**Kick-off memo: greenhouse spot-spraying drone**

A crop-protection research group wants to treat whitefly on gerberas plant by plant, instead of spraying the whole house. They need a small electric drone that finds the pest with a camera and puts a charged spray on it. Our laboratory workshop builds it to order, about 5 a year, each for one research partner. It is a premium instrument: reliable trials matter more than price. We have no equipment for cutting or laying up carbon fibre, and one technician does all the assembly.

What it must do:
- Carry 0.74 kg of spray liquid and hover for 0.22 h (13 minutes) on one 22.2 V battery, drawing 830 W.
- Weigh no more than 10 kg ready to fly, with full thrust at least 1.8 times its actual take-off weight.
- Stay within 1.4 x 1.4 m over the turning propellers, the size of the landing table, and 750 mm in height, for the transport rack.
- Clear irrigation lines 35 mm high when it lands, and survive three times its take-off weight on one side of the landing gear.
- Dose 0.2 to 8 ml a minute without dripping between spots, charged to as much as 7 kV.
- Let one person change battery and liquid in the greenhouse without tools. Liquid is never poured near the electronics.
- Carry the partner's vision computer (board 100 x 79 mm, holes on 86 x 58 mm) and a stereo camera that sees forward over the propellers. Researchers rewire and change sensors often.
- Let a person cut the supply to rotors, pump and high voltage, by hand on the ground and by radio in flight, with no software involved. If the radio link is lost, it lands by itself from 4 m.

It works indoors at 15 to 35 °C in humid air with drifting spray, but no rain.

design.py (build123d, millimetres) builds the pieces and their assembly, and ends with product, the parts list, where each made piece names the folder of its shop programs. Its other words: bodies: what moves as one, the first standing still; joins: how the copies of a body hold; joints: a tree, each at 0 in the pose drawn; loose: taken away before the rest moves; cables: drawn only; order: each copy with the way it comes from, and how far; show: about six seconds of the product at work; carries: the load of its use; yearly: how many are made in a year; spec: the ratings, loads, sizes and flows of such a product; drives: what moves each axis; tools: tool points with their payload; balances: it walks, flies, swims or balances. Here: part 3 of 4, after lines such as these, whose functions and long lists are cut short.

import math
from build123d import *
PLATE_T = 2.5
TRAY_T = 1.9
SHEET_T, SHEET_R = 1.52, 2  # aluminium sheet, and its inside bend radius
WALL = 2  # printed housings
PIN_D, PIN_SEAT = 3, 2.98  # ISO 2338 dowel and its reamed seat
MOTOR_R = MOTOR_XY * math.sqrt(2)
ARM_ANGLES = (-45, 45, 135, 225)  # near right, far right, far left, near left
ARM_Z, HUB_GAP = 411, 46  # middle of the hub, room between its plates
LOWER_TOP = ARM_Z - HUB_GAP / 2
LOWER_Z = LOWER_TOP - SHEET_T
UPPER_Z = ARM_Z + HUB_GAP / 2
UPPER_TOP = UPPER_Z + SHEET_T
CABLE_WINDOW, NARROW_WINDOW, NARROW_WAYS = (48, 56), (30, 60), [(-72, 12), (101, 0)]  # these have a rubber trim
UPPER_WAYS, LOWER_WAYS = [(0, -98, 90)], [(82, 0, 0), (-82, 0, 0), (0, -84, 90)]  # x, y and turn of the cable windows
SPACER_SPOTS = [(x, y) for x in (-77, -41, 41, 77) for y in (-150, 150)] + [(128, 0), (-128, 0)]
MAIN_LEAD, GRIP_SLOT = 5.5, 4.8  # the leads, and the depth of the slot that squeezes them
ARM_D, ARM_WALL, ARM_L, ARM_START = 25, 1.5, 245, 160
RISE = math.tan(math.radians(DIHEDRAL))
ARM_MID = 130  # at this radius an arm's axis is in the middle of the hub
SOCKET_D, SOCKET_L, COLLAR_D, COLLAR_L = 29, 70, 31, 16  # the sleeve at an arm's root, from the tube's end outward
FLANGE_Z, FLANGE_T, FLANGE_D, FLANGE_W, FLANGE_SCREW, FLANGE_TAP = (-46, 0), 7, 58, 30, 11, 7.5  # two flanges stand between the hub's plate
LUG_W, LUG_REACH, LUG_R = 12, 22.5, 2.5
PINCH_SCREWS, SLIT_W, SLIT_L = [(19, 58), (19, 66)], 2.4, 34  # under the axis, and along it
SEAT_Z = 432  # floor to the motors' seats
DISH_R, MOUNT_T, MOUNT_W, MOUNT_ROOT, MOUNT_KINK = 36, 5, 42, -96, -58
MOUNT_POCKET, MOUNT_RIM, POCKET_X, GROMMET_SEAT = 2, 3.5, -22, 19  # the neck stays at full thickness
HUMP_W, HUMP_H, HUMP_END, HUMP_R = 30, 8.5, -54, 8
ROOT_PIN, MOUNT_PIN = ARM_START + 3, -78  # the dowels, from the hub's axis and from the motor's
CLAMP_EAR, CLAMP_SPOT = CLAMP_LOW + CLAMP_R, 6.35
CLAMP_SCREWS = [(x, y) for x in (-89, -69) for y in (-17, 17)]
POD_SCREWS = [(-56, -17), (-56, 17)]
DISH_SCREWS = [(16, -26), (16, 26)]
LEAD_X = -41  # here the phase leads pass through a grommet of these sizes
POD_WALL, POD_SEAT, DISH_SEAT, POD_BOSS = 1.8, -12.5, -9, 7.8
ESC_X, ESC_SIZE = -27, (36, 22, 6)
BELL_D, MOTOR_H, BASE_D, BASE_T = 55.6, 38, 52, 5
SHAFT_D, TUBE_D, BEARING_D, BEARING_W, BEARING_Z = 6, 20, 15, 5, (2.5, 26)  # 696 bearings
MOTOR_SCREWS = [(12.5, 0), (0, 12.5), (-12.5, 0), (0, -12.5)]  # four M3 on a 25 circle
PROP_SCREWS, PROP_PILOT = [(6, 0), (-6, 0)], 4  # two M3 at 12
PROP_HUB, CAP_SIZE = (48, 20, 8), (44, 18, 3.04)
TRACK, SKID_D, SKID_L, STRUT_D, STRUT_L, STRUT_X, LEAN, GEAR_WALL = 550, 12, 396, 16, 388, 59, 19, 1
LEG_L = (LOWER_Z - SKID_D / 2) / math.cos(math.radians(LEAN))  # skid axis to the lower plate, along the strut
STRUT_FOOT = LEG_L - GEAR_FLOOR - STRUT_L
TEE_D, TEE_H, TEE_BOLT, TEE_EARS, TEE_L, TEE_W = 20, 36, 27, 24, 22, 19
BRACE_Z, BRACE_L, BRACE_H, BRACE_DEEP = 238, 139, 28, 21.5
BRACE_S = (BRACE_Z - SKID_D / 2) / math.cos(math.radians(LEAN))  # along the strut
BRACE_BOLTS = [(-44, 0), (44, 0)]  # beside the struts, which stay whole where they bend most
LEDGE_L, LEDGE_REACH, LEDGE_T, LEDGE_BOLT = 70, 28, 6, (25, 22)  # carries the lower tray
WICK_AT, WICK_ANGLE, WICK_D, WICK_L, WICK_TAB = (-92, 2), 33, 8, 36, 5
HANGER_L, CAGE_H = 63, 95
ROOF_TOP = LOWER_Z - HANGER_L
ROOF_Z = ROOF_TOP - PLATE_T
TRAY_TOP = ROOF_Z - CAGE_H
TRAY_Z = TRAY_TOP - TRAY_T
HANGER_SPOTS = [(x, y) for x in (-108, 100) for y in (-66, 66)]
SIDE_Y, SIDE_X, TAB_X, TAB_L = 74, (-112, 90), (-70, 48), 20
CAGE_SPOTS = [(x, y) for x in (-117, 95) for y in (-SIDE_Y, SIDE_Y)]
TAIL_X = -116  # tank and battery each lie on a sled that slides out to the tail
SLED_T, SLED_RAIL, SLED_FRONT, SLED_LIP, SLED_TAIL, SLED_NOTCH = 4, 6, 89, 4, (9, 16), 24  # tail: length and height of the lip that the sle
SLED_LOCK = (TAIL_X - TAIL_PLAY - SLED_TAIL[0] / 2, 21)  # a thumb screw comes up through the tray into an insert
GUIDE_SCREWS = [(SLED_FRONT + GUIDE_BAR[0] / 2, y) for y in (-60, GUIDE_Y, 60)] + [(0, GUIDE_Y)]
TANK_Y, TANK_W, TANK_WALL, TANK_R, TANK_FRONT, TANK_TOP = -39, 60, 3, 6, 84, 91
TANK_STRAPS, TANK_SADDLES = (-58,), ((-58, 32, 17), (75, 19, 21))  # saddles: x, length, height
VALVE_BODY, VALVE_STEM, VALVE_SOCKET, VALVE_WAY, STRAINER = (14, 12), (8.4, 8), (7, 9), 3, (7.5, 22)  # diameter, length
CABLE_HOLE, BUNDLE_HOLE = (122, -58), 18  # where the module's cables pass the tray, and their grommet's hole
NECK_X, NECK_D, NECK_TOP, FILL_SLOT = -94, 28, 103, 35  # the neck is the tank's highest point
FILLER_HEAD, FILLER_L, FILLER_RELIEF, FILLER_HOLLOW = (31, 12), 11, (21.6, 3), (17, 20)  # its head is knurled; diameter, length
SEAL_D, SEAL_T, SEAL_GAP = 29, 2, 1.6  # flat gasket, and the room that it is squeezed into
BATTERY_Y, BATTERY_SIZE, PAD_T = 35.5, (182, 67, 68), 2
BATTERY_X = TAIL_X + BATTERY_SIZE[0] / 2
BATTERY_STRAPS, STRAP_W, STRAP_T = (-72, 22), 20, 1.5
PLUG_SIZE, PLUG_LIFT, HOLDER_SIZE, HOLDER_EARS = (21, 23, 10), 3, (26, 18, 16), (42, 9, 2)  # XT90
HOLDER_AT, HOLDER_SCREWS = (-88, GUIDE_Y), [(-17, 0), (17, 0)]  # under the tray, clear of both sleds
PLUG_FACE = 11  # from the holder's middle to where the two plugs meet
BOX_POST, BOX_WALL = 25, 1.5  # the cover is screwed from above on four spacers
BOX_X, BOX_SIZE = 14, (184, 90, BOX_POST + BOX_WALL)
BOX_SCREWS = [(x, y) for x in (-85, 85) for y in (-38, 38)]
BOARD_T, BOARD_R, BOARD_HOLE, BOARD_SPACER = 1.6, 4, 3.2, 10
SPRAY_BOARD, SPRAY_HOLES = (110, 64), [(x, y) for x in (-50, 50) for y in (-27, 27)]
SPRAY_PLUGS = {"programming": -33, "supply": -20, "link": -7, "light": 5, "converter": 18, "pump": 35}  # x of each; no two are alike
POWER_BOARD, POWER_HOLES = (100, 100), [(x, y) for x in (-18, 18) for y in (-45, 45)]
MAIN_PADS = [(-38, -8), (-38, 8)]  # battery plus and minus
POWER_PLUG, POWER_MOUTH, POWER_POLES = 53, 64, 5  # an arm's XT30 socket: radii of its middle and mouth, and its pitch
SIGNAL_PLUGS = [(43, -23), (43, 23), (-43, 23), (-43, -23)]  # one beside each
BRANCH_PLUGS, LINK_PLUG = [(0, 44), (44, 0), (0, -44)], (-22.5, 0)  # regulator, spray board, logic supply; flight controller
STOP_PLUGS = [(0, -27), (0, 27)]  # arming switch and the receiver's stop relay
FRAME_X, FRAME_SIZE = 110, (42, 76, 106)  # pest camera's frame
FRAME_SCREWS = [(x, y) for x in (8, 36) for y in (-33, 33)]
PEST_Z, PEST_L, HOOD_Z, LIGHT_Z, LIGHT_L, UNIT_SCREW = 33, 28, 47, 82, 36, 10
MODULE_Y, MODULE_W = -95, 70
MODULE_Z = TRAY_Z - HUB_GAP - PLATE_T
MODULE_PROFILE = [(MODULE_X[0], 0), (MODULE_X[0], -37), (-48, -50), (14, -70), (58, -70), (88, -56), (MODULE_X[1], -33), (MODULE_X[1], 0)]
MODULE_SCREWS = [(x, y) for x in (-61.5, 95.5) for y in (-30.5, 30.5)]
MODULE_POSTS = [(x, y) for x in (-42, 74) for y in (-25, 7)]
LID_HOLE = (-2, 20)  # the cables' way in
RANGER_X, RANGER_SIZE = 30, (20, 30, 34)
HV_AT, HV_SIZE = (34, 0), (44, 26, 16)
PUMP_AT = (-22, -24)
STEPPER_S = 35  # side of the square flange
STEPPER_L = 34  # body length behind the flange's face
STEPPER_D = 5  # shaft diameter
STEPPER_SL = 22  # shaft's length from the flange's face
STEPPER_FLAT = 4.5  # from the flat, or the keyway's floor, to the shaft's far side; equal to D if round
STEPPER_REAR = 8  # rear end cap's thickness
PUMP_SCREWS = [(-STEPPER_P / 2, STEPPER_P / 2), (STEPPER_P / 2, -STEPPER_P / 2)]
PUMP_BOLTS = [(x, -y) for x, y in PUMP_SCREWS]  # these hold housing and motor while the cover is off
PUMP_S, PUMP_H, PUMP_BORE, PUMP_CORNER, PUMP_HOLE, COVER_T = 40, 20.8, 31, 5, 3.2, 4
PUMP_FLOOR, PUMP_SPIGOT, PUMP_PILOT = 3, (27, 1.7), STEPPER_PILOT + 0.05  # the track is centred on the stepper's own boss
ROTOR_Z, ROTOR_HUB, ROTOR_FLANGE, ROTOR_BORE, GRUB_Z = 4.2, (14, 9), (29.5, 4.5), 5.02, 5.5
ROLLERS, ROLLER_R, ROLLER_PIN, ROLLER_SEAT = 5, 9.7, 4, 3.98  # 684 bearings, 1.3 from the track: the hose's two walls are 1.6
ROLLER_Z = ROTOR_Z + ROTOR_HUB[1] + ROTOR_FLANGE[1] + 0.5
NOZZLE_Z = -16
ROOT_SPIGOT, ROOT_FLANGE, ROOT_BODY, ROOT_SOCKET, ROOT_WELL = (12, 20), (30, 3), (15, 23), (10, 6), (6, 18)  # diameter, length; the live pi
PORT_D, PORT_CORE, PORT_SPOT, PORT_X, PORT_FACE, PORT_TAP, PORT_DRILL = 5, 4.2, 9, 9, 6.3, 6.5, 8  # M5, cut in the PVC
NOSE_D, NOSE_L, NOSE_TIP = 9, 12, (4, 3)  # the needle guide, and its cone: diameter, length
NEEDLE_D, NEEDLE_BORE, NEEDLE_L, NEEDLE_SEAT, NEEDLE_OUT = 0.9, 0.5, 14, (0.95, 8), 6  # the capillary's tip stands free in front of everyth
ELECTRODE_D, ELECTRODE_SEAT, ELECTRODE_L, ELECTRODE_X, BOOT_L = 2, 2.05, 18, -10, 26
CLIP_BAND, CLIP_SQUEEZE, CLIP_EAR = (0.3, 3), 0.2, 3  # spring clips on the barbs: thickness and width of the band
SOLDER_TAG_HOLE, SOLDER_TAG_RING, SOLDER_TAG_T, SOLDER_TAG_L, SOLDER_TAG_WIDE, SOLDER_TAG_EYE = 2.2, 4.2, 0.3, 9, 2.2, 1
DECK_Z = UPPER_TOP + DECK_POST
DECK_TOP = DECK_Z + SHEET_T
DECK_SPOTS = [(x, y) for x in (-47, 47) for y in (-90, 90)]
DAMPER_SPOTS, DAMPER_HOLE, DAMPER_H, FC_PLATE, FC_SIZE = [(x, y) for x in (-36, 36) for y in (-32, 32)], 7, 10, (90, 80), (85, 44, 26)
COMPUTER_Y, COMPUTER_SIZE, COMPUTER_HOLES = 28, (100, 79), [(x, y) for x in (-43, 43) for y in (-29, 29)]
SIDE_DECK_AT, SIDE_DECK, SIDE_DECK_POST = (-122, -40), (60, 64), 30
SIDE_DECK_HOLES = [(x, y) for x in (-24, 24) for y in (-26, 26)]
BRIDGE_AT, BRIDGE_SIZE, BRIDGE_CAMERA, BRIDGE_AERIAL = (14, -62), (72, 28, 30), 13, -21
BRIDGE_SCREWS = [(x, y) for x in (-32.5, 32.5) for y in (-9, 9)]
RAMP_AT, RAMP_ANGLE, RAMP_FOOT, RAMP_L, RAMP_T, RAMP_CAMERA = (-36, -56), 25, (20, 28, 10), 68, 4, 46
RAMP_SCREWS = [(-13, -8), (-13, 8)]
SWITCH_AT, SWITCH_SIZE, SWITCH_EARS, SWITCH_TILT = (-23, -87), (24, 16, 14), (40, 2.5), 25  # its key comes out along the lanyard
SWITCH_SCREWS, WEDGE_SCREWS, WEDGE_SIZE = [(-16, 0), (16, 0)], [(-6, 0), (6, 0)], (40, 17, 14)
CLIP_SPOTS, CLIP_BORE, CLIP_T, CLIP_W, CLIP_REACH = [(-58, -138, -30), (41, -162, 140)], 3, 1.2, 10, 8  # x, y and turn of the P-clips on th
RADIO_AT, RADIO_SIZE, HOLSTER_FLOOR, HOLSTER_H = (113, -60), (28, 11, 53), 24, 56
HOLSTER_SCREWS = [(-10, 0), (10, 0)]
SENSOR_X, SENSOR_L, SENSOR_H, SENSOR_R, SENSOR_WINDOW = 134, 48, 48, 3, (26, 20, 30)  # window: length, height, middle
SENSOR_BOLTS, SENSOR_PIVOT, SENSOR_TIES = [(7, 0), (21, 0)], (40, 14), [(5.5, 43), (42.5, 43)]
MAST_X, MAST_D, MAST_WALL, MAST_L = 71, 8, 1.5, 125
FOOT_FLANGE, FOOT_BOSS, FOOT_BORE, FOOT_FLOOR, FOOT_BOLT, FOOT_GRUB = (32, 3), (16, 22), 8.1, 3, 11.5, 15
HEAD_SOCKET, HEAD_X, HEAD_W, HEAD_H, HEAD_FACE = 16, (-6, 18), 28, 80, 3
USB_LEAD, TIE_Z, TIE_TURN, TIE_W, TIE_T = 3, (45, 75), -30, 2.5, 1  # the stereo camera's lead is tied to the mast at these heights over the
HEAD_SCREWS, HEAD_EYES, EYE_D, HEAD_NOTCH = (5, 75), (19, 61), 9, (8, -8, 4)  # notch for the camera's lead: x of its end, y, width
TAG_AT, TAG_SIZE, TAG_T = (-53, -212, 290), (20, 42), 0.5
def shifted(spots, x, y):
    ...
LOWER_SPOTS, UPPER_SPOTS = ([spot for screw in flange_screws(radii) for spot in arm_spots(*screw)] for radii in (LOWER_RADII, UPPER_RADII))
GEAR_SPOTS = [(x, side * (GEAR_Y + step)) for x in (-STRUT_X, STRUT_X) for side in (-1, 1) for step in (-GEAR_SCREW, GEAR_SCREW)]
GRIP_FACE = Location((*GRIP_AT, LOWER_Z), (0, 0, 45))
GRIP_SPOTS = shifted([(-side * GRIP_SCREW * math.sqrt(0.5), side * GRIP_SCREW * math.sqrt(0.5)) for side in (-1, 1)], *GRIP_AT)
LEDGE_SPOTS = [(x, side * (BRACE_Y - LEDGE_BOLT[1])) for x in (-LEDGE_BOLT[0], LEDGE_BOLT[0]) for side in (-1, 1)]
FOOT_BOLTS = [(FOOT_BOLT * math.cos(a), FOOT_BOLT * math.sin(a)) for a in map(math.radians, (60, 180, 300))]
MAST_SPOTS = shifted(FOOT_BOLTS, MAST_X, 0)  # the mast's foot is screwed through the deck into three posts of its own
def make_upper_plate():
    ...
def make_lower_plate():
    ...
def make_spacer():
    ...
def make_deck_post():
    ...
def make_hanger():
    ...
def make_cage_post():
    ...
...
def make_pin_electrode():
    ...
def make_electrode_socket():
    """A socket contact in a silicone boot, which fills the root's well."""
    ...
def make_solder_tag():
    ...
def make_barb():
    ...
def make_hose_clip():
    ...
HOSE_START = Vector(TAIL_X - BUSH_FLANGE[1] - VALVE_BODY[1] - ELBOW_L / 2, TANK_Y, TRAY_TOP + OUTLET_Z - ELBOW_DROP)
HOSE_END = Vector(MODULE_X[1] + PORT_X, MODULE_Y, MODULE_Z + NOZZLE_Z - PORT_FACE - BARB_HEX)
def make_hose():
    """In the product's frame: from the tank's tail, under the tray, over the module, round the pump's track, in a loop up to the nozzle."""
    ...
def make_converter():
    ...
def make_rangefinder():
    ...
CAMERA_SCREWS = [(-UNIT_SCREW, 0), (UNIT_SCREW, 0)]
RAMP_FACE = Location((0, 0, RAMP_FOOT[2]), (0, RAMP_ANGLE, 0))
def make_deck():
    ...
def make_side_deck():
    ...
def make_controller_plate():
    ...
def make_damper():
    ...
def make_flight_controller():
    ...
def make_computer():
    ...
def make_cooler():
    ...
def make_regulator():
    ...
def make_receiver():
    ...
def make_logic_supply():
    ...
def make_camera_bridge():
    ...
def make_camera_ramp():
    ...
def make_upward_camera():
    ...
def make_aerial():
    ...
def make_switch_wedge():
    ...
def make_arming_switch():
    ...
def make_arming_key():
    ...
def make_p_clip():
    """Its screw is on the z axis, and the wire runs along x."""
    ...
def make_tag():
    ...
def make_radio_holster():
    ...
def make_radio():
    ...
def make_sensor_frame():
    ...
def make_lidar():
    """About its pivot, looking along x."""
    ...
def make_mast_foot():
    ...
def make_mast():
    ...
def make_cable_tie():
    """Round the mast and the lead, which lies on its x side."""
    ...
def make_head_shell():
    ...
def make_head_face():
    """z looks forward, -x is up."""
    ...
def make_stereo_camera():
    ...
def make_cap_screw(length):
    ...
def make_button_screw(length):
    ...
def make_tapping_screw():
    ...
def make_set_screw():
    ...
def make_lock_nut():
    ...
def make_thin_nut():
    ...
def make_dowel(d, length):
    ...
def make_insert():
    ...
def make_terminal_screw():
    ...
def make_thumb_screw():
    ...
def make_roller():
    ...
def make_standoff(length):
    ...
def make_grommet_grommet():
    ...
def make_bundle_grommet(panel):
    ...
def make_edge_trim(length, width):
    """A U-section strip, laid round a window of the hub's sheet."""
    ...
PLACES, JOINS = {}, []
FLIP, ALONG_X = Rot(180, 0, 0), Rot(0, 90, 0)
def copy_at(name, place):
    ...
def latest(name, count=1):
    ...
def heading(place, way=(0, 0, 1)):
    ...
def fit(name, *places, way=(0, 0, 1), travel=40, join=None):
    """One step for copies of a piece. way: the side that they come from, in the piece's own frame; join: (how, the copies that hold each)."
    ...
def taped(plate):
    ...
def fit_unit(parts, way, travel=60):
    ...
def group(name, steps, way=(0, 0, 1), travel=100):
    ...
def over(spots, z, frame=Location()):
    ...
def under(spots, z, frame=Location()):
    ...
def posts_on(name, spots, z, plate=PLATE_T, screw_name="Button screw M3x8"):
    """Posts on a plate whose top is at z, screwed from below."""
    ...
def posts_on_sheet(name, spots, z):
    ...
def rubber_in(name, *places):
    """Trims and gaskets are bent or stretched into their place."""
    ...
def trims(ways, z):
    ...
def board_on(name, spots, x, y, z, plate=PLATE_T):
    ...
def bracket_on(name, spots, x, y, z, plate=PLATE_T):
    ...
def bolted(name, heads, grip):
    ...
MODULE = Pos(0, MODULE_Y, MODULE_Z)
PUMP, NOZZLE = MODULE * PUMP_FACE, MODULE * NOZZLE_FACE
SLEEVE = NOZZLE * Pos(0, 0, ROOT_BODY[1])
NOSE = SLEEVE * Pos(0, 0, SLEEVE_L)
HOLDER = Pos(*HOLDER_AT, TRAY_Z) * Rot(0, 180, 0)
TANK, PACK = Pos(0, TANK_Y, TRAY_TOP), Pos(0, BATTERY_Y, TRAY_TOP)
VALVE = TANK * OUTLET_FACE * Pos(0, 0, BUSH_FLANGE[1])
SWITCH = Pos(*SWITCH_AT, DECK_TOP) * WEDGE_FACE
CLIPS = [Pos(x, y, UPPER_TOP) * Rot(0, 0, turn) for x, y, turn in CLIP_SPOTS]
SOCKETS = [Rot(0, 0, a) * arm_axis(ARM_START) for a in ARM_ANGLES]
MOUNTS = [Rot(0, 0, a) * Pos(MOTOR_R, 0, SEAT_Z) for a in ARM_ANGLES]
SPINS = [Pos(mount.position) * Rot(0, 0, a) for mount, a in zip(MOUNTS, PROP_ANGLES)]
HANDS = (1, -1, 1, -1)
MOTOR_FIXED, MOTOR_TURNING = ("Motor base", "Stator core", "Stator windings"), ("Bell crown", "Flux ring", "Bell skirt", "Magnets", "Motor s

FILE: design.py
BODIES = {"frame": ["Lower plate-1"]}


def module_steps():
    steps = fit("Module housing", MODULE)
    steps += [{"put": [*(copy_at(name, PUMP * Rot(0, 0, 90)) for name in ("Stepper caps", "Stepper stator", "Stepper leads")), copy_at("Stepper shaft", PUMP * Rot(0, 0, 180))],
               "path": [[0, STEPPER_SL + 1, 0], [0, 0, 60]]}]
    steps += fit("Pump housing", PUMP * Pos(0, 0, WALL)) + fit("Button screw M3x8", *over(PUMP_BOLTS, WALL + PUMP_FLOOR, PUMP))
    rotor = fit("Pump rotor", PUMP * Pos(0, 0, ROTOR_Z))
    for x, y in ROLLER_SPOTS:
        rotor += fit("Roller pin", PUMP * Pos(x, y, ROLLER_Z - 4), join=("press", "Pump rotor-1"))
        rotor += fit("Roller", PUMP * Pos(x, y, ROLLER_Z), join=("press", *latest("Roller pin")))
    steps += group("pump rotor", rotor, heading(PUMP), 30)
    steps += fit("Set screw", PUMP * Pos(0, STEPPER_D / 2 - STEPPER_FLAT - 4, ROTOR_Z + GRUB_Z) * Rot(90, 0, 0), travel=25)
    BODIES["pump rotor"] = ["Stepper shaft-1", "Pump rotor-1", *latest("Set screw"), *latest("Roller pin", ROLLERS), *latest("Roller", ROLLERS)]
    nozzle = fit("Nozzle root", NOZZLE) + fit("Pin electrode", NOZZLE * Pos(0, 0, ELECTRODE_X), way=(0, 0, -1), join=("glue", "Nozzle root-1"))
    nozzle += fit("Barb", NOZZLE * Pos(PORT_FACE, 0, PORT_X) * ALONG_X, travel=15)
    sleeve = fit("Nozzle sleeve", SLEEVE, join=("glue", "Nozzle root-1"))  # solvent-welded, so that no seam leads from the liquid to the ring
    sleeve += fit("Ring electrode", SLEEVE, way=(0, 0, -1), join=("glue", "Nozzle sleeve-1"))
    tip = fit("Needle guide", NOSE) + fit("Capillary", NOSE * Pos(0, 0, NOSE_L + NEEDLE_OUT - NEEDLE_L), join=("glue", "Needle guide-1"))
    steps += group("nozzle", nozzle + group("nozzle sleeve", sleeve, heading(NOZZLE)), heading(NOZZLE), 30) + fit("Tapping screw", *over(ROOT_SCREWS, ROOT_FLANGE[1], NOZZLE))
    steps += fit("Solder tag", SLEEVE * RING_FACE * Rot(0, 0, 90), travel=10) + fit("Terminal screw", SLEEVE * RING_FACE * Pos(0, 0, SOLDER_TAG_T), travel=10)
    steps += group("nozzle tip", tip, heading(NOZZLE), 20)
    steps += fit("Electrode socket", NOZZLE * Pos(0, 0, ROOT_WELL[1] - ROOT_SPIGOT[1]), way=(0, 0, -1), travel=22, join=("press", "Nozzle root-1"))
    steps += fit("Rangefinder", MODULE * RANGER_FACE) + fit("Button screw M3x6", *under(RANGER_SCREWS, -WALL, MODULE * RANGER_FACE), travel=90)
    lid = fit("Module lid", MODULE) + fit("Bundle grommet", MODULE * Pos(*LID_HOLE), join=("snap", "Module lid-1"))
    lid += posts_on("Spacer", shifted(MODULE_POSTS, 0, MODULE_Y), MODULE_Z + PLATE_T)
    lid += fit("High-voltage converter", MODULE * Pos(*HV_AT, 0) * FLIP, join=taped("Module lid-1"))
    return steps + group("module lid", lid) + fit("Tapping screw", *over(MODULE_SCREWS, PLATE_T, MODULE))


def tray_steps():
    steps = fit("Lower tray", Pos(0, 0, TRAY_Z)) + fit("Tray grommet", Pos(*CABLE_HOLE, TRAY_Z), join=("snap", "Lower tray-1"))
    steps += posts_on("Cage post", CAGE_SPOTS, TRAY_TOP, TRAY_T) + bracket_on("Sled guide", GUIDE_SCREWS, 0, 0, TRAY_TOP, TRAY_T)
    wall = Pos(FRAME_X + 3, 0, TRAY_TOP)
    frame = fit("Camera frame", Pos(FRAME_X, 0, TRAY_TOP))
    for z, names in ((PEST_Z, ("Pest camera", "Pest lens", "Lens hood")), (LIGHT_Z, ("Light", "Light lens"))):
        face = wall * Pos(0, 0, z) * ALONG_X
        frame += fit_unit([(name, face) for name in names], [1, 0, 0]) + fit("Button screw M3x8", *under([(0, -UNIT_SCREW), (0, UNIT_SCREW)], -3, face))
    JOINS.append(["Light lens-1", "Light-1", "glue"])
    steps += group("pest camera", frame) + fit("Tapping screw", *under(shifted(FRAME_SCREWS, FRAME_X, 0), TRAY_Z))
    steps += fit("Plug holder", HOLDER) + fit("Tapping screw", *over(HOLDER_SCREWS, HOLDER_EARS[2], HOLDER))
    return steps + fit("Main plug", HOLDER * Pos(0, PLUG_FACE - PLUG_SIZE[1], PLUG_LIFT), way=(0, -1, 0), join=("glue", "Plug holder-1"))


def sled_steps(name, place):
    return fit(name, place) + fit("Sled insert", place * Pos(*SLED_LOCK, 0) * FLIP, travel=10, join=("press", *latest(name)))  # melted in with a hot iron


def strapped(name, spots, place, *held):
    straps = [copy_at(name, place * Pos(x, 0, 0)) for x in spots]
    JOINS.extend([strap, other, "tie"] for strap in straps for other in held)  # closed by hook and loop
    return [{"put": straps, "in_place": "tied"}]


def slid_in(name, steps, place):
    """A loaded sled goes in from the tail, and is locked from below."""
    return group(name, steps, (-1, 0, 0), 240) + fit("Thumb screw", place * Pos(*SLED_LOCK, -TRAY_T) * FLIP, travel=15)


def tank_steps():
    """The tank is filled, emptied and rinsed outside the drone."""
    tank = fit("Tank", TANK) + fit("Outlet bush", TANK * OUTLET_FACE, travel=15, join=("snap", "Tank-1")) + fit("Tank valve", VALVE, join=("press", "Outlet bush-1"))
    plug = TANK * Pos(NECK_X, 0, NECK_TOP + SEAL_GAP)
    filler = fit("Filler plug", plug) + rubber_in("Filler seal", plug) + fit("Vent membrane", plug * Pos(0, 0, FILLER_HEAD[1]), join=("glue", "Filler plug-1"))
    return sled_steps("Tank sled", TANK) + group("tank", tank + group("filler", filler)) + strapped("Tank strap", TANK_STRAPS, TANK, "Tank-1", "Tank sled-1")


def battery_steps():
    steps = sled_steps("Battery sled", PACK) + fit("Battery pad", PACK * Pos(0, 0, SLED_T), join=taped("Battery sled-1"))
    return steps + fit("Battery", PACK * Pos(BATTERY_X, 0, SLED_T + PAD_T)) + strapped("Battery strap", BATTERY_STRAPS, PACK, "Battery-1", "Battery sled-1")


def roof_steps():
    steps = fit("Upper tray", Pos(0, 0, ROOF_Z)) + posts_on("Hanger", HANGER_SPOTS, ROOF_TOP)
    corners = shifted(BOX_SCREWS, BOX_X, 0)
    steps += board_on("Spray board", SPRAY_HOLES, BOX_X, 0, ROOF_TOP) + posts_on("Cover standoff", corners, ROOF_TOP)
    return steps + fit("Controller cover", Pos(BOX_X, 0, ROOF_TOP)) + fit("Button screw M3x6", *over(corners, ROOF_TOP + BOX_SIZE[2]))


LEGS = [Rot(0, 0, a) * Pos(0, -TRACK / 2, SKID_D / 2) for a in (0, 180)]
LEANING = Rot(-LEAN, 0, 0)


def lower_plate_steps():
    steps = fit("Lower plate", Pos(0, 0, LOWER_Z)) + trims(LOWER_WAYS, LOWER_Z)
    steps += posts_on_sheet("Spacer", SPACER_SPOTS, LOWER_TOP) + board_on("Power board", POWER_HOLES, 0, 0, LOWER_TOP, SHEET_T)
    steps += fit("Cord grip", GRIP_FACE * FLIP) + fit("Tapping screw", *over(GRIP_SPOTS, LOWER_TOP))
    for leg in LEGS:
        steps += fit("Gear block", *[leg * LEANING * Pos(x, 0, LEG_L) * FLIP for x in (-STRUT_X, STRUT_X)])
    steps += fit("Button screw M3x6", *over(GEAR_SPOTS, LOWER_TOP))
    for k, (angle, place) in enumerate(zip(ARM_ANGLES, SOCKETS)):
        pin = Rot(0, 0, angle) * Pos(ROOT_PIN, 0, UPPER_Z) * FLIP
        steps += group(f"socket {k + 1}", fit("Arm socket", place) + fit("Root pin", pin, way=(0, 0, -1), join=("press", *latest("Arm socket"))))
        steps += fit("Button screw M3x8", *under(LOWER_SPOTS[k::len(ARM_ANGLES)], LOWER_Z))
    return steps


def leg_steps(leg, with_wick):
    feet = [leg * Pos(x, 0, 0) for x in (-STRUT_X, STRUT_X)]
    steps = fit("Skid", leg * ALONG_X)
    for end in (90, -90):
        steps += fit("Skid plug", leg * Rot(0, end, 0) * Pos(0, 0, SKID_L / 2), join=("glue", *latest("Skid")))
    steps += fit("Tee", *feet) + bolted("Button screw M3x25", [foot * Rot(-90, 0, 0) * Pos(0, 0, TEE_W / 2) for foot in feet], TEE_W)
    for foot, side in zip(feet, (-90, 90)):
        steps += fit("Strut", foot * LEANING * Pos(0, 0, STRUT_FOOT), join=("glue", f"Gear block-{len(PLACES.get('Strut', [])) + 1}"))
        steps += bolted("Cap screw M3x30", [foot * LEANING * Pos(0, 0, TEE_BOLT) * Rot(0, side, 0) * Pos(0, 0, TEE_EARS / 2)], TEE_EARS)
    brace = leg * LEANING * Pos(0, 0, BRACE_S)
    face = brace * Rot(90, 0, 0) * Pos(0, 0, BRACE_DEEP / 2 + PLATE_T)
    grip = PLATE_T + BRACE_DEEP
    steps += fit("Brace saddle", brace * Rot(LEAN, 0, 0), way=heading(LEANING), travel=180, join=("glue", *latest("Strut", 2)))
    steps += fit("Brace plate", face * Pos(0, 0, -PLATE_T)) + fit("Tapping screw", face)
    if with_wick:
        steps += fit("Wick holder", face) + fit("Discharge wick", face * wick_axis(), join=("glue", "Wick holder-1"))
        steps += bolted("Cap screw M3x35", over(BRACE_BOLTS[:1], WICK_TAB, face), grip + WICK_TAB)
    return steps + bolted("Button screw M3x30", over(BRACE_BOLTS[with_wick:], 0, face), grip)


def arm_steps(k):
    mount, spin = MOUNTS[k], SPINS[k]
    steps = fit("Motor mount", mount) + fit("Mount pin", mount * Pos(MOUNT_PIN, 0, HUMP_H - 6), join=("press", *latest("Motor mount")))
    steps += fit("Arm tube", SOCKETS[k], way=(1, 0, 0))
    steps += fit("Mount clamp", mount, way=(0, 0, -1)) + fit("Cap screw M3x12", *under(CLAMP_SCREWS, CLAMP_EAR, mount))
    JOINS.extend([*latest("Arm tube"), other, "clamp"] for other in (*latest("Motor mount"), *latest("Mount clamp"), f"Arm socket-{k + 1}"))
    steps += fit("Motor grommet", mount * Pos(LEAD_X, 0, 0), join=("snap", *latest("Motor mount")))
    parts = [(name, mount) for name in MOTOR_FIXED] + [(name, spin) for name in MOTOR_TURNING]
    steps += fit_unit(parts + [(name, mount * Pos(0, 0, z)) for z in BEARING_Z for name in ("Bearing outer ring", "Bearing inner ring")], [0, 0, 1])
    BODIES[f"rotor {k + 1}"] = [latest(name)[0] for name in MOTOR_TURNING] + latest("Bearing inner ring", 2)
    steps += fit("Button screw M3x8", *under(MOTOR_SCREWS, MOUNT_POCKET - MOUNT_T, mount))
    pod = fit("Pod", mount) + fit("Speed controller", mount * Pos(ESC_X, 0, POD_SEAT), join=taped(*latest("Pod")))
    steps += group(f"pod {k + 1}", pod, (0, 0, -1), 40)
    return steps + fit("Cap screw M3x12", *under(POD_SCREWS, POD_SEAT, mount)) + fit("Button screw M3x8", *under(DISH_SCREWS, DISH_SEAT, mount))

def upper_plate_steps():
    steps = fit("Upper plate", Pos(0, 0, UPPER_Z)) + trims(UPPER_WAYS, UPPER_Z) + rubber_in("Tail trim", *over(NARROW_WAYS, UPPER_Z))
    steps += posts_on_sheet("Deck post", DECK_SPOTS + MAST_SPOTS, UPPER_TOP)
    steps += fit("Damper", *over(DAMPER_SPOTS, UPPER_TOP), join=("snap", "Upper plate-1", "Controller plate-1")) + fit("Controller plate", Pos(0, 0, UPPER_TOP + DAMPER_H))
    steps += fit("Flight controller", Pos(0, 0, UPPER_TOP + DAMPER_H + SHEET_T), join=taped("Controller plate-1"))
    feet, side_top = shifted(SIDE_DECK_HOLES, *SIDE_DECK_AT), UPPER_TOP + SIDE_DECK_POST + PLATE_T
    steps += fit("Regulator", Pos(*SIDE_DECK_AT, UPPER_TOP), join=taped("Upper plate-1")) + posts_on_sheet("Side standoff", feet, UPPER_TOP)
    steps += fit("Side deck", Pos(*SIDE_DECK_AT, side_top - PLATE_T)) + fit("Button screw M3x8", *over(feet, side_top))
    steps += fit("Receiver", Pos(SIDE_DECK_AT[0], SIDE_DECK_AT[1] - 14, side_top), join=taped("Side deck-1"))
    steps += fit("Logic supply", Pos(SIDE_DECK_AT[0], SIDE_DECK_AT[1] + 13, side_top), join=taped("Side deck-1"))
    steps += bracket_on("Radio holster", HOLSTER_SCREWS, *RADIO_AT, UPPER_TOP, SHEET_T) + fit("Radio", Pos(*RADIO_AT, UPPER_TOP + HOLSTER_FLOOR), join=taped("Radio holster-1"))
    steps += fit("Aerial clip", *CLIPS) + bolted("Button screw M3x12", [clip * Pos(0, 0, 2 * CLIP_T) for clip in CLIPS], 2 * CLIP_T + SHEET_T)
    frame = Pos(SENSOR_X, 0, UPPER_TOP)
    steps += fit("Sensor frame", frame) + bolted("Button screw M3x8", over(SENSOR_BOLTS, SHEET_T, frame), 2 * SHEET_T)
    steps += fit("Forward lidar", frame * Pos(SENSOR_PIVOT[0], 0, SENSOR_PIVOT[1]), way=(1, 0, 0))
    steps += fit("Spacer", *[frame * Pos(x, HUB_GAP / 2, z) * Rot(90, 0, 0) for x, z in SENSOR_TIES], way=(0, 1, 0))
    for side in (90, -90):
        steps += fit("Button screw M3x6", *[frame * Pos(x, 0, z) * Rot(side, 0, 0) * Pos(0, 0, HUB_GAP / 2 + SHEET_T) for x, z in (SENSOR_PIVOT, *SENSOR_TIES)], travel=10)
    return steps


def deck_steps():
    steps = fit("Deck", Pos(0, 0, DECK_Z)) + posts_on_sheet("Board standoff", shifted(COMPUTER_HOLES, 0, COMPUTER_Y), DECK_TOP)
    computer = Pos(0, COMPUTER_Y, DECK_TOP + BOARD_SPACER)
    steps += fit_unit([("Computer", computer), ("Computer cooler", computer)], [0, 0, 1]) + fit("Button screw M3x6", *over(COMPUTER_HOLES, BOARD_T, computer))
    top = Pos(*BRIDGE_AT, DECK_TOP + BRIDGE_SIZE[2])
    bridge = fit("Camera bridge", Pos(*BRIDGE_AT, DECK_TOP)) + fit("Upward camera", top * Pos(BRIDGE_CAMERA, 0, 0))
    bridge += fit("Button screw M3x8", *under(shifted(CAMERA_SCREWS, BRIDGE_CAMERA, 0), -3, top))
    bridge += fit("Aerial", top * Pos(BRIDGE_AERIAL, 0, 0)) + fit("Aerial nut", *under([(BRIDGE_AERIAL, 0)], -3, top))
    steps += group("camera bridge", bridge) + fit("Tapping screw", *under(shifted(BRIDGE_SCREWS, *BRIDGE_AT), DECK_Z))
    slope = Pos(*RAMP_AT, DECK_TOP) * RAMP_FACE * Pos(-RAMP_CAMERA, 0, 0)
    ramp = fit("Camera ramp", Pos(*RAMP_AT, DECK_TOP)) + fit("Upward camera", slope) + fit("Button screw M3x8", *under(CAMERA_SCREWS, -RAMP_T, slope))
    steps += group("camera ramp", ramp) + fit("Tapping screw", *under(shifted(RAMP_SCREWS, *RAMP_AT), DECK_Z))
    switch = fit("Switch wedge", Pos(*SWITCH_AT, DECK_TOP)) + fit("Arming switch", SWITCH) + fit("Tapping screw", *over(SWITCH_SCREWS, SWITCH_EARS[1], SWITCH))
    return steps + group("arming switch", switch) + fit("Tapping screw", *under(shifted(WEDGE_SCREWS, *SWITCH_AT), DECK_Z))


def mast_steps():
    foot = Pos(MAST_X, 0, DECK_TOP)
    steps = fit("Mast foot", foot) + fit("Button screw M3x10", *over(FOOT_BOLTS, FOOT_FLANGE[1], foot))
    steps += fit("Mast", foot * Pos(0, 0, FOOT_FLOOR)) + fit("Set screw", foot * Pos(MAST_D / 2 + 4, 0, FOOT_GRUB) * ALONG_X, travel=10)
    head = foot * Pos(0, 0, FOOT_FLOOR + MAST_L - HEAD_SOCKET)
    front = head * Pos(HEAD_X[1], 0, 0) * ALONG_X
    steps += fit("Head shell", head, join=("glue", "Mast-1"))
    steps += group("head face", fit("Head face", front) + fit("Stereo camera", front, way=(0, 0, -1), join=("glue", "Head face-1")), (1, 0, 0), 30)
    steps += fit("Tapping screw", *over([(-z, 0) for z in HEAD_SCREWS], HEAD_FACE, front))
    ties = [copy_at("Cable tie", foot * Pos(0, 0, z) * Rot(0, 0, TIE_TURN)) for z in TIE_Z]
    JOINS.extend([tie, "Mast-1", "tie"] for tie in ties)
    return steps + [{"put": ties, "in_place": "tied"}]


ORDER = module_steps() + group("lower tray", tray_steps()) + fit("Button screw M3x8", *over(shifted(MODULE_POSTS, 0, MODULE_Y), TRAY_TOP))
ORDER += fit("Cage side", *[Pos(0, y + PLATE_T / 2, TRAY_TOP + CAGE_H / 2) * Rot(90, 0, 0) for y in (-SIDE_Y, SIDE_Y)], way=(0, 1, 0), travel=110)
ORDER += group("upper tray", roof_steps()) + fit("Button screw M3x8", *over(CAGE_SPOTS, ROOF_TOP))
ORDER += group("lower plate", lower_plate_steps()) + fit("Button screw M3x6", *over(HANGER_SPOTS, LOWER_TOP))
for leg, name in zip(LEGS, ("near leg", "far leg")):
    ORDER += group(name, leg_steps(leg, name == "near leg"), heading(leg * LEANING, (0, 0, -1)), 40)
ORDER += bolted("Button screw M3x16", over(LEDGE_SPOTS, TRAY_TOP), TRAY_T + LEDGE_T)
for k, socket in enumerate(SOCKETS):
    ORDER += group(f"arm {k + 1}", arm_steps(k), heading(socket), SOCKET_L + 10)
    ORDER += fit("Cap screw M3x12", *over(PINCH_SCREWS, LUG_W / 2, socket * Rot(90, 0, 0)), travel=20)
ORDER += group("upper plate", upper_plate_steps()) + fit("Button screw M3x6", *over(SPACER_SPOTS, UPPER_TOP)) + fit("Button screw M3x8", *over(UPPER_SPOTS, UPPER_TOP))
ORDER += group("deck", deck_steps()) + fit("Button screw M3x6", *over(DECK_SPOTS, DECK_TOP)) + mast_steps()
ORDER += fit("Arming key", SWITCH, way=(0, -1, 0), travel=20) + fit("Tag", Pos(*TAG_AT) * Rot(90, 0, 0))
BODIES["key"] = ["Arming key-1", "Tag-1"]
ORDER += slid_in("loaded tank sled", tank_steps(), TANK) + fit("Hose coupling", VALVE * Pos(0, 0, VALVE_BODY[1]), travel=15)
ORDER += [{"put": [copy_at("Hose", Location())], "in_place": "threaded"}]  # laid into the open pump while the rotor is turned
JOINS += [["Hose-1", barb, "press"] for barb in ("Hose coupling-1", "Barb-1")]  # stretched over the barbs
ORDER += rubber_in("Hose clip", *[Pos(end) * Pos(0, 0, -CLIP_BAND[1]) * Rot(0, 0, 90) for end in (HOSE_START, HOSE_END)])
JOINS += [[clip, "Hose-1", "clamp"] for clip in latest("Hose clip", 2)]
ORDER += fit("Pump cover", PUMP * Pos(0, 0, WALL + PUMP_H)) + fit("Cap screw M3x30", *over(PUMP_SCREWS, WALL + PUMP_H + COVER_T, PUMP))
ORDER += slid_in("loaded battery sled", battery_steps(), PACK)
ORDER += fit_unit([("Battery plug", HOLDER * Pos(0, PLUG_FACE, PLUG_LIFT))], [0, 1, 0], 15)
for k, (spin, hand) in enumerate(zip(SPINS, HANDS)):
    blade = "Propeller CCW" if hand > 0 else "Propeller CW"
    ORDER += fit(blade, spin * Pos(0, 0, MOTOR_H)) + fit("Propeller cap", spin * Pos(0, 0, MOTOR_H + PROP_HUB[2]))
    ORDER += fit("Button screw M3x16", *over(PROP_SCREWS, MOTOR_H + PROP_HUB[2] + CAP_SIZE[2], spin))
    BODIES[f"rotor {k + 1}"] += latest(blade) + latest("Propeller cap") + latest("Button screw M3x16", 2)


def copies(name, piece):
    return [place * piece for place in PLACES[name]]


if __name__ == "__main__":
    assembly = Compound(children=[
        *copies("Upper plate", make_upper_plate()),  # Upper plate
        *copies("Lower plate", make_lower_plate()),  # Lower plate
        *copies("Spacer", make_spacer()),  # Spacer
        *copies("Deck post", make_deck_post()),  # Deck post
        *copies("Hanger", make_hanger()),  # Hanger
        *copies("Cage post", make_cage_post()),  # Cage post
        *copies("Arm socket", make_arm_socket()),  # Arm socket
        *copies("Cord grip", make_cord_grip()),  # Cord grip
        *copies("Power board", make_power_board()),  # Power board
        *copies("Spray board", make_spray_board()),  # Spray board
        *copies("Arm tube", make_arm_tube()),  # Arm tube
        *copies("Motor mount", make_motor_mount()),  # Motor mount
        *copies("Mount clamp", make_mount_clamp()),  # Mount clamp
        *copies("Pod", make_pod()),  # Pod
        *copies("Propeller cap", make_propeller_cap()),  # Propeller cap
        *copies("Motor base", make_motor_base()),  # Motor base
        *copies("Stator core", make_stator_core()),  # Stator core
        *copies("Stator windings", make_windings()),  # Stator windings
        *copies("Magnets", make_magnets()),  # Magnets
        *copies("Flux ring", make_flux_ring()),  # Flux ring
        *copies("Bell skirt", make_bell_skirt()),  # Bell skirt
        *copies("Bell crown", make_bell_crown()),  # Bell crown
        *copies("Motor shaft", make_motor_shaft()),  # Motor shaft
        *copies("Shaft clip", make_shaft_clip()),  # Shaft clip
        *copies("Bearing outer ring", make_bearing_outer()),  # Bearing outer ring
        *copies("Bearing inner ring", make_bearing_inner()),  # Bearing inner ring
        *copies("Propeller CCW", make_propeller_ccw()),  # Propeller CCW
        *copies("Propeller CW", make_propeller_cw()),  # Propeller CW
        *copies("Speed controller", make_speed_controller()),  # Speed controller
        *copies("Gear block", make_gear_block()),  # Gear block
        *copies("Strut", make_strut()),  # Strut
        *copies("Skid", make_skid()),  # Skid
        *copies("Skid plug", make_skid_plug()),  # Skid plug
        *copies("Tee", make_tee()),  # Tee
        *copies("Brace saddle", make_brace_saddle()),  # Brace saddle
        *copies("Brace plate", make_brace_plate()),  # Brace plate
        *copies("Wick holder", make_wick_holder()),  # Wick holder
        *copies("Discharge wick", make_wick()),  # Discharge wick
        *copies("Lower tray", make_lower_tray()),  # Lower tray
        *copies("Upper tray", make_upper_tray()),  # Upper tray
        *copies("Cage side", make_cage_side()),  # Cage side
        *copies("Tank", make_tank()),  # Tank
        *copies("Filler plug", make_filler_plug()),  # Filler plug
        *copies("Filler seal", make_filler_seal()),  # Filler seal
        *copies("Outlet bush", make_outlet_bush()),  # Outlet bush
        *copies("Tank valve", make_tank_valve()),  # Tank valve
        *copies("Hose coupling", make_hose_coupling()),  # Hose coupling
        *copies("Tank sled", make_tank_sled()),  # Tank sled
        *copies("Tank strap", make_strap(TANK_W, TANK_TOP)),  # Tank strap
        *copies("Sled guide", make_sled_guide()),  # Sled guide
        *copies("Battery sled", make_battery_sled()),  # Battery sled
        *copies("Battery", make_battery()),  # Battery
        *copies("Battery pad", make_battery_pad()),  # Battery pad
        *copies("Battery strap", make_strap(BATTERY_SIZE[1], SLED_T + PAD_T + BATTERY_SIZE[2])),  # Battery strap
        *copies("Plug holder", make_plug_holder()),  # Plug holder
        *copies("Main plug", make_plug()),  # Main plug
        *copies("Battery plug", make_plug()),  # Battery plug
        *copies("Controller cover", make_controller_cover()),  # Controller cover
        *copies("Camera frame", make_camera_frame()),  # Camera frame
        *copies("Pest camera", make_pest_camera()),  # Pest camera
        *copies("Pest lens", make_pest_lens()),  # Pest lens
        *copies("Lens hood", make_lens_hood()),  # Lens hood
        *copies("Light", make_light_body()),  # Light
        *copies("Light lens", make_light_lens()),  # Light lens
        *copies("Module housing", make_module_housing()),  # Module housing
        *copies("Module lid", make_module_lid()),  # Module lid
        *copies("Pump housing", make_pump_housing()),  # Pump housing
        *copies("Pump cover", make_pump_cover()),  # Pump cover
        *copies("Pump rotor", make_pump_rotor()),  # Pump rotor
        *copies("Stepper caps", make_stepper_caps()),  # Stepper caps
        *copies("Stepper stator", make_stepper_stator()),  # Stepper stator
        *copies("Stepper leads", make_stepper_leads()),  # Stepper leads
        *copies("Stepper shaft", make_stepper_shaft()),  # Stepper shaft
        *copies("Nozzle root", make_nozzle_root()),  # Nozzle root
        *copies("Nozzle sleeve", make_nozzle_sleeve()),  # Nozzle sleeve
        *copies("Ring electrode", make_ring_electrode()),  # Ring electrode
        *copies("Needle guide", make_needle_guide()),  # Needle guide
        *copies("Capillary", make_capillary()),  # Capillary
        *copies("Pin electrode", make_pin_electrode()),  # Pin electrode
        *copies("Electrode socket", make_electrode_socket()),  # Electrode socket
        *copies("Solder tag", make_solder_tag()),  # Solder tag
        *copies("Barb", make_barb()),  # Barb
        *copies("Hose", make_hose()),  # Hose
        *copies("Hose clip", make_hose_clip()),  # Hose clip
        *copies("High-voltage converter", make_converter()),  # High-voltage converter
        *copies("Rangefinder", make_rangefinder()),  # Rangefinder
        *copies("Deck", make_deck()),  # Deck
        *copies("Side deck", make_side_deck()),  # Side deck
        *copies("Controller plate", make_controller_plate()),  # Controller plate
        *copies("Damper", make_damper()),  # Damper
        *copies("Flight controller", make_flight_controller()),  # Flight controller
        *copies("Computer", make_computer()),  # Computer
        *copies("Computer cooler", make_cooler()),  # Computer cooler
        *copies("Regulator", make_regulator()),  # Regulator
        *copies("Receiver", make_receiver()),  # Receiver
        *copies("Logic supply", make_logic_supply()),  # Logic supply
        *copies("Camera bridge", make_camera_bridge()),  # Camera bridge
        *copies("Camera ramp", make_camera_ramp()),  # Camera ramp
        *copies("Upward camera", make_upward_camera()),  # Upward camera
        *copies("Aerial", make_aerial()),  # Aerial
        *copies("Aerial clip", make_p_clip()),  # Aerial clip
        *copies("Switch wedge", make_switch_wedge()),  # Switch wedge
        *copies("Arming switch", make_arming_switch()),  # Arming switch
        *copies("Arming key", make_arming_key()),  # Arming key
        *copies("Tag", make_tag()),  # Tag
        *copies("Radio holster", make_radio_holster()),  # Radio holster
        *copies("Radio", make_radio()),  # Radio
        *copies("Sensor frame", make_sensor_frame()),  # Sensor frame
        *copies("Forward lidar", make_lidar()),  # Forward lidar
        *copies("Mast foot", make_mast_foot()),  # Mast foot
        *copies("Mast", make_mast()),  # Mast
        *copies("Cable tie", make_cable_tie()),  # Cable tie
        *copies("Head shell", make_head_shell()),  # Head shell
        *copies("Head face", make_head_face()),  # Head face
        *copies("Stereo camera", make_stereo_camera()),  # Stereo camera
        *copies("Tapping screw", make_tapping_screw()),  # Tapping screw
        *copies("Set screw", make_set_screw()),  # Set screw
        *copies("Lock nut", make_lock_nut()),  # Lock nut
        *copies("Aerial nut", make_thin_nut()),  # Aerial nut
        *copies("Sled insert", make_insert()),  # Sled insert
        *copies("Thumb screw", make_thumb_screw()),  # Thumb screw
        *copies("Terminal screw", make_terminal_screw()),  # Terminal screw
        *copies("Roller", make_roller()),  # Roller
        *copies("Roller pin", make_dowel(ROLLER_PIN, 8)),  # Roller pin
        *copies("Mount pin", make_dowel(PIN_D, 6)),  # Mount pin
        *copies("Root pin", make_dowel(PIN_D, 12)),  # Root pin
        *copies("Motor grommet", make_grommet_grommet()),  # Motor grommet
        *copies("Bundle grommet", make_bundle_grommet(PLATE_T)),  # Bundle grommet
        *copies("Tray grommet", make_bundle_grommet(TRAY_T)),  # Tray grommet
        *copies("Window trim", make_edge_trim(*CABLE_WINDOW)),  # Window trim
        *copies("Tail trim", make_edge_trim(*NARROW_WINDOW)),  # Tail trim
        *copies("Vent membrane", make_vent_membrane()),  # Vent membrane
        *copies("Board standoff", make_standoff(BOARD_SPACER)),  # Board standoff
        *copies("Cover standoff", make_standoff(BOX_POST)),  # Cover standoff
        *copies("Side standoff", make_standoff(SIDE_DECK_POST)),  # Side standoff
        *copies("Button screw M3x6", make_button_screw(6)),  # Button screw M3x6
        *copies("Button screw M3x8", make_button_screw(8)),  # Button screw M3x8
        *copies("Button screw M3x10", make_button_screw(10)),  # Button screw M3x10
        *copies("Button screw M3x12", make_button_screw(12)),  # Button screw M3x12
        *copies("Button screw M3x16", make_button_screw(16)),  # Button screw M3x16
        *copies("Button screw M3x25", make_button_screw(25)),  # Button screw M3x25
        *copies("Button screw M3x30", make_button_screw(30)),  # Button screw M3x30
        *copies("Cap screw M3x12", make_cap_screw(12)),  # Cap screw M3x12
        *copies("Cap screw M3x30", make_cap_screw(30)),  # Cap screw M3x30
        *copies("Cap screw M3x35", make_cap_screw(35)),  # Cap screw M3x35
    ])


# ---- Electrics
# Rails:
#   22.2 V (25.2 full), 113 A peak, 37 A hovering: battery with its 125 A slow fuse > XT90 anti-spark plug > 10 AWG pair > power board.
#   22.2 V, 27 A peak and 9 A hovering, each: power board, stop transistors, 30 A fuse > XT30 plug > 16 AWG pair in the arm > 40 A speed controller > three phase leads > motor.
#     The leads of each arm run in a braided sleeve
#   12 V, 3 A: power board, 3 A fuse > regulator > computer, which feeds the four cameras over their own cables.
#   5 V, 3 A: power board, 2 A fuse > logic supply > flight controller, which feeds radio, receiver and both rangefinders.
#   22.2 V, 2 A: power board, stop transistor, 3 A fuse > spray board, 2 A fuse: stepper driver (0.8 A a phase, off between doses), light switch (0.4 A), and 12 V for the converter.
#   2 to 8 kV (about 5 for a mix with wetting agent, 7.2 for water), 0.1 mA at most: converter > socket > pin electrode > liquid and capillary > air > ring electrode > tag > converter.
#     The charge that leaves with the spray is made up from the air by the wick, which lies on the converter's return.
# Signals: flight controller > link cable > power board > one signal lead in each arm; flight controller > spray board; computer > flight controller.
# Stop: the stop transistors conduct only while a loop through the arming switch and the receiver's relay is shut; no program takes part.
#   The key holds the switch open: with it in, rotors, pump and high voltage have no supply. It is pulled out by its lanyard before flight, and stays on the ground.
#   The relay opens at once at the transmitter's stop switch: the drone is stopped from afar, and stays so while the key is pulled or put back.
#   A lost link is reported on the receiver's lead to the flight controller, which ends the dose and lands; the relay holds for its fail-safe delay, and then opens.
RED, BLACK, GREY, BLUE, ORANGE = "#b01e24 rubber", "black rubber", "#9a9a9a rubber", "#2a3fa0 rubber", "#d8662a rubber"
POWER_TOP, SPRAY_TOP = LOWER_TOP + BOARD_SPACER + BOARD_T, ROOF_TOP + BOARD_SPACER + BOARD_T
FC_TOP = UPPER_TOP + DAMPER_H + SHEET_T + 12  # floor of the flight controller's sockets
PORTS_Y = COMPUTER_Y - COMPUTER_SIZE[1] / 2


def cable(d, finish, points, frame=Location(), body="frame"):
    """A lead through points; at each it heads between its neighbours."""
    spots = [(frame * Pos(*p)).position for p in points]
    legs = [(b - a).normalized() for a, b in zip(spots, spots[1:])]
    ways = [(a + b).normalized() for a, b in zip([legs[0], *legs], [*legs, legs[-1]])]
    return {"d": d, "finish": finish, "through": [[body, [round(v, 2) for v in p], [round(v, 3) for v in w]] for p, w in zip(spots, ways)]}


def on(place, *points):
    """Points of a piece's frame, in the product's."""
    return [tuple((place * Pos(*p)).position) for p in points]


def pair(d, points):
    """A red and a black core side by side."""
    return [cable(d, colour, points, Pos(side * d / 2, side * d / 2, 0)) for side, colour in ((1, RED), (-1, BLACK))]


def arm_cables(k):
    arm, end = Rot(0, 0, ARM_ANGLES[k]), MOTOR_R + ESC_X - ESC_SIZE[0] / 2
    inside = lambda r, side, lift: (r, side, ARM_Z + (r - ARM_MID) * RISE + lift)
    pin_z, pad_z, tube_in, tube_out = POWER_TOP + 2.6, SEAT_Z + POD_SEAT + 2.5, ARM_START + FLANGE_Z[0] - 4, ARM_START + ARM_L - 10
    leads = []
    for side, colour in ((-1, RED), (1, BLACK)):
        socket = [(r, side * POWER_POLES / 2, pin_z) for r in (POWER_PLUG, POWER_MOUTH + 10)]
        leads.append(cable(3, colour, [*socket, inside(tube_in, side * 4, -2), inside(tube_out, side * 4, -3), (end, side * 5, pad_z)], arm))
    r, side, _ = on(arm.inverse(), SIGNAL_PLUGS[k])[0]
    plug = [(r, side, POWER_TOP), (r + 3, side, POWER_TOP + 12), (r + 20, side / 2, POWER_TOP + 17)]
    leads.append(cable(1.5, GREY, [*plug, inside(tube_in, 0, 4), inside(tube_out, 0, -3), (end, 0, pad_z)], arm))
    for side, colour in ((-1, RED), (0, ORANGE), (1, BLACK)):
        way = [(LEAD_X, POD_SEAT + 4.5), (LEAD_X, -2), (LEAD_X + 0.5, 3), (LEAD_X + 5, 6.5), (LEAD_X + 10, 5.5), (0.5 - BASE_D / 2, 3)]
        leads.append(cable(2.5, colour, [(x, side * 2.6, z) for x, z in way], MOUNTS[k]))
    return leads


def gripped(side):
    """A battery lead's way through the cord grip."""
    return [tuple((GRIP_FACE * Pos(x, side * (MAIN_LEAD + 0.2) / 2, -GRIP_SLOT / 2 - sag)).position) for x, sag in ((-14, 1), (-6, 0), (0, 0), (5, 0), (14, 2), (26, 2.5))]


def controller_plug(x, y):
    """Straight down into one of the flight controller's sockets."""
    return [(x, y, FC_TOP + 7), (x, y, FC_TOP - 1 if x < -30 else FC_TOP)]


def spray_plug(name):
    """Out of a socket on the spray board's far edge, and through the cover's window."""
    return [(BOX_X + SPRAY_PLUGS[name], y, SPRAY_TOP + 3) for y in (SPRAY_BOARD[1] / 2 - 6, BOX_SIZE[1] / 2 + 1)]


def through_clip(k, way):
    return on(CLIPS[k], *[(way * x, CLIP_REACH, CLIP_BORE / 2 + CLIP_T) for x in (-CLIP_W, -CLIP_W / 2, CLIP_W / 2, CLIP_W)])


def round_cover(x, z):
    """Along the controller cover's far wall and across its front; x, z: the lead's place in the bundle."""
    return [(72, 58 + x, 340 + z), (98, 56 + x, 340 + z), (114 + x, 38, 340 + z), (115 + x, -26, 340 + z)]


def to_module(x, y):
    """Down beside the camera frame, through the tray's grommet, and in through the lid's."""
    tray = [(CABLE_HOLE[0] + x, CABLE_HOLE[1] + y, z) for z in (300, TRAY_TOP + 5, TRAY_Z - 2, TRAY_Z - 7)]
    lid = [(LID_HOLE[0] - x, MODULE_Y + LID_HOLE[1] + y, MODULE_Z + z) for z in (11, 5, -2, -7)]
    return [*tray, (102, -60 + y, 202 - x), (18, -68 + y, 203 - x), *lid]


STEPPER_LEADS = (PUMP_AT[0] + STEPPER_S / 2 + 12, MODULE_Y - MODULE_W / 2 + WALL + STEPPER_L - 0.6 * STEPPER_REAR, MODULE_Z + PUMP_AT[1])
PLUG_Z, NOZZLE_AXIS, HV_FRONT = TRAY_Z - PLUG_LIFT - PLUG_SIZE[2] / 2, MODULE_Z + NOZZLE_Z, HV_AT[0] + HV_SIZE[0] / 2
PLUG_ENDS = [HOLDER_AT[1] + PLUG_FACE + side * PLUG_SIZE[1] for side in (-1, 1)]  # where the leads leave the main plug and the battery's
CABLES = [lead for k in range(len(ARM_ANGLES)) for lead in arm_cables(k)] + [
    # battery to its plug, and under the tank's way on to the power board
    cable(MAIN_LEAD, RED, [(TAIL_X, 24, 276), (-138, 24, 274), (-162, 26, 256), (-160, 32, 226), (-134, 40, 208), (-112, 48, 208), (-96, 44, 213), (HOLDER_AT[0] - 5, PLUG_ENDS[1], PLUG_Z)]),
    cable(MAIN_LEAD, BLACK, [(TAIL_X, 36, 286), (-148, 36, 282), (-180, 36, 254), (-174, 42, 218), (-138, 52, 202), (-106, 58, 205), (-86, 49, 213), (HOLDER_AT[0] + 5, PLUG_ENDS[1], PLUG_Z)]),
    cable(MAIN_LEAD, RED, [(HOLDER_AT[0] - 5, PLUG_ENDS[0], PLUG_Z), (-95, -40, PLUG_Z), (-112, -70, 214), (-140, -90, 226), (-168, -98, 264), (-192, -94, 298), (-166, -86, 336), (-134, -71, 368),
                           *gripped(-1), (-78, -14, 400), (-66, -8, 420), (-46, -8, 419), (*MAIN_PADS[0], POWER_TOP)]),
    cable(MAIN_LEAD, BLACK, [(HOLDER_AT[0] + 5, PLUG_ENDS[0], PLUG_Z), (-85, -44, PLUG_Z - 1), (-106, -77, 209), (-148, -92, 219), (-180, -90, 260), (-204, -84, 296), (-178, -76, 342), (-141, -65, 370),
                             *gripped(1), (-86, -8, 398), (-66, 8, 420), (-46, 8, 419), (*MAIN_PADS[1], POWER_TOP)]),
    # two-core branches: regulator, logic supply, spray board
    *pair(2, [(*BRANCH_PLUGS[0], POWER_TOP), (-4, 44, 418), (-36, 34, 427), (-66, 20, 432), (-80, 4, 446), (-88, -22, 446), (-103, -34, 441)]),
    *pair(2, [(*BRANCH_PLUGS[2], POWER_TOP), (-4, -44, 418), (-36, -28, 427), (-66, -8, 432), (-78, -10, 452), (-90, -22, 470), (-106, -27, 470)]),
    *pair(2, [*spray_plug("supply"), (2, 58, 346), (30, 52, 362), (62, 22, 372), (71, 10, 390), (64, 3, 412), (49, 0, 415), (*BRANCH_PLUGS[1], POWER_TOP)]),
    # regulator to computer: the arch over the deck
    cable(3, RED, [(-122, -20, 441), (-120, -4, 448), (-116, 0, 475), (-120, -10, 520), (-104, -16, 560), (-68, -20, 575), (-38, -26, 556), (-6, -34, 528), (22, -28, 508),
                   (27, PORTS_Y, 505)]),
    cable(3, BLACK, [(-130, -20, 441), (-128, -3, 448), (-122, 0, 478), (-124, -14, 522), (-106, -18, 562), (-60, -20, 578), (0, -20, 576), (54, -22, 566), (60, -30, 530),
                     (42, -30, 508), (31, PORTS_Y, 505)]),
    # flight controller: supply, motor signals, receiver, computer, radio, lidar, spray board
    *pair(1.5, [(-122, -27, 477), (-116, -24, 494), (-96, -18, 496), (-70, -12, 478), (-44, -12, 474), *controller_plug(-35, -12)]),
    cable(3, GREY, [(*LINK_PLUG, POWER_TOP), (-27, 0, 417), (-44, 0, 427), (-66, 4, 432), (-68, 4, 458), (-56, 2, 474), (-43, 0, 475), *controller_plug(-35, 0)]),
    cable(2.5, ORANGE, [(-111, -54, 476), (-104, -52, 492), (-84, -38, 488), (-60, -24, 478), (-32, -13, 477), *controller_plug(-24, -12)]),
    cable(2.5, BLACK, [(-50, 28, 499), (-66, 28, 495), (-68, 22, 480), (-34, 13, 478), *controller_plug(-24, 12)]),
    cable(2.5, BLACK, [(*RADIO_AT, UPPER_TOP + HOLSTER_FLOOR), (113, -57, 450), (108, -42, 448), (70, -22, 470), (42, -12, 475), *controller_plug(33, -12)]),
    cable(2.5, BLACK, [(164, 0, 449.5), (140, 3, 449), (104, 16, 462), (70, 21, 470), (44, 13, 475), *controller_plug(33, 12)]),
    cable(3, BLACK, [*controller_plug(33, 0)[::-1], (42, 1, 475), (51, 5, 473), (59, 7, 470), (68, 3, 466), (77, 0, 461), (87, 2, 451), (94, 8, 434), (86, 18, 388), (70, 36, 366), (40, 56, 356), (16, 59, 344), *spray_plug("link")[::-1]]),
    # stop loop: arming switch, and the receiver's relay
    *pair(1.5, [*on(SWITCH, (SWITCH_SIZE[0] / 2, 3, 9), (SWITCH_SIZE[0] / 2 + 10, 2, 9)), (6, -96, 504), (6, -107, 488), (4, -104, 450), (2, -88, 428), (0, -50, 425), (0, -31, 418), (*STOP_PLUGS[0], POWER_TOP)]),
    *pair(1.5, [(*STOP_PLUGS[1], POWER_TOP), (-4, 26, 418), (-36, 16, 428), (-64, 13, 431), (-76, 9, 452), (-84, -14, 480), (-92, -44, 481), (-105, -58, 472)]),
    # cameras and aerial to the computer
    cable(3, BLACK, [(27, -48, 526), (22, -38, 525), (-2, -34, 517), (-9, -24, 511), (-9, PORTS_Y, 511)]),
    cable(3, BLACK, [(-74, -42, 525), (-66, -31, 523), (-38, -30, 514), (-27, -22, 511), (-27, PORTS_Y, 511)]),
    cable(USB_LEAD, BLACK, [*on(Pos(MAST_X, 0, DECK_TOP), *[(12, HEAD_NOTCH[1], z) for z in (124, 108)]),
                            *on(Pos(MAST_X, 0, DECK_TOP) * Rot(0, 0, TIE_TURN), *[((MAST_D + USB_LEAD) / 2, 0, z) for z in (TIE_Z[1] + 8, TIE_Z[1], TIE_Z[0] + TIE_W, TIE_Z[0] - 3)]),
                            (76, -14, 514), (56, -24, 499), (10, -30, 494), (-7, -24, 500), (-9, PORTS_Y, 502)]),
    cable(4, BLACK, [(128, -14.5, 259), (130, -30, 260), (134, -48, 272), (134, -50, 330), (122, -38, 364), (98, -20, 388), (96, -18, 434), (100, -30, 466), (100, -40, 488),
                     (84, -44, 502), (58, -40, 503), (22, -36, 498), (-16, -34, 499), (-27, -22, 503), (-27, PORTS_Y, 503)]),
    cable(1.5, BLACK, [(-7, -62, 510), (-7, -59, 499), (-11, -43, 494), (-38, -24, 497), (-40, PORTS_Y, 499)]),
    # light, stepper, converter, downward rangefinder
    cable(2.5, BLACK, [*spray_plug("light"), (32, 62, 344), *round_cover(4, 4)[:3], (126, 30, 342), (134, 43, 330), (130, 42, 317), (119, 30, 315)]),

    cable(3, BLACK, [*spray_plug("pump"), (57, 55, 339), *round_cover(-1, 0), (121, -52, 328), *to_module(2.5, -1.5), (6, -84, 154), (16, -98, 151), STEPPER_LEADS]),
    *pair(1.5, [*spray_plug("converter"), (44, 60, 339), *round_cover(3, -1), (122, -47, 326), *to_module(-2.3, -1.3), (8, -72, 158), (24, -72, 162), (28, -82, 166)]),
    cable(2.5, BLACK, [*controller_plug(-35, 12)[::-1], (-45, 17, 473), (-70, 28, 458), (-76, 28, 432), (-74, 19, 388), (-30, -8, 368), (70, -30, 364), (112, -48, 352),
                       *to_module(0, 2.8), (2, -74, 143), (24, -90, 124), (RANGER_X, MODULE_Y, MODULE_Z + MODULE_PROFILE[3][1])]),
    # high voltage: lead and return; the lead lies in a loop, so that its socket is plugged while the lid is lifted
    cable(3, RED, [(HV_FRONT, MODULE_Y - 9, NOZZLE_AXIS + 5), (66, -105, 163), (77, -107, 154), (78, -107, 139), (64, -104, 129), (48, -100, 133), (44, -97, 146), (53, -95, 156),
                   *on(NOZZLE, *[(0, 0, z) for z in (ROOT_WELL[1] - ROOT_SPIGOT[1] - BOOT_L - 5, ROOT_WELL[1] - ROOT_SPIGOT[1] - BOOT_L)])]),
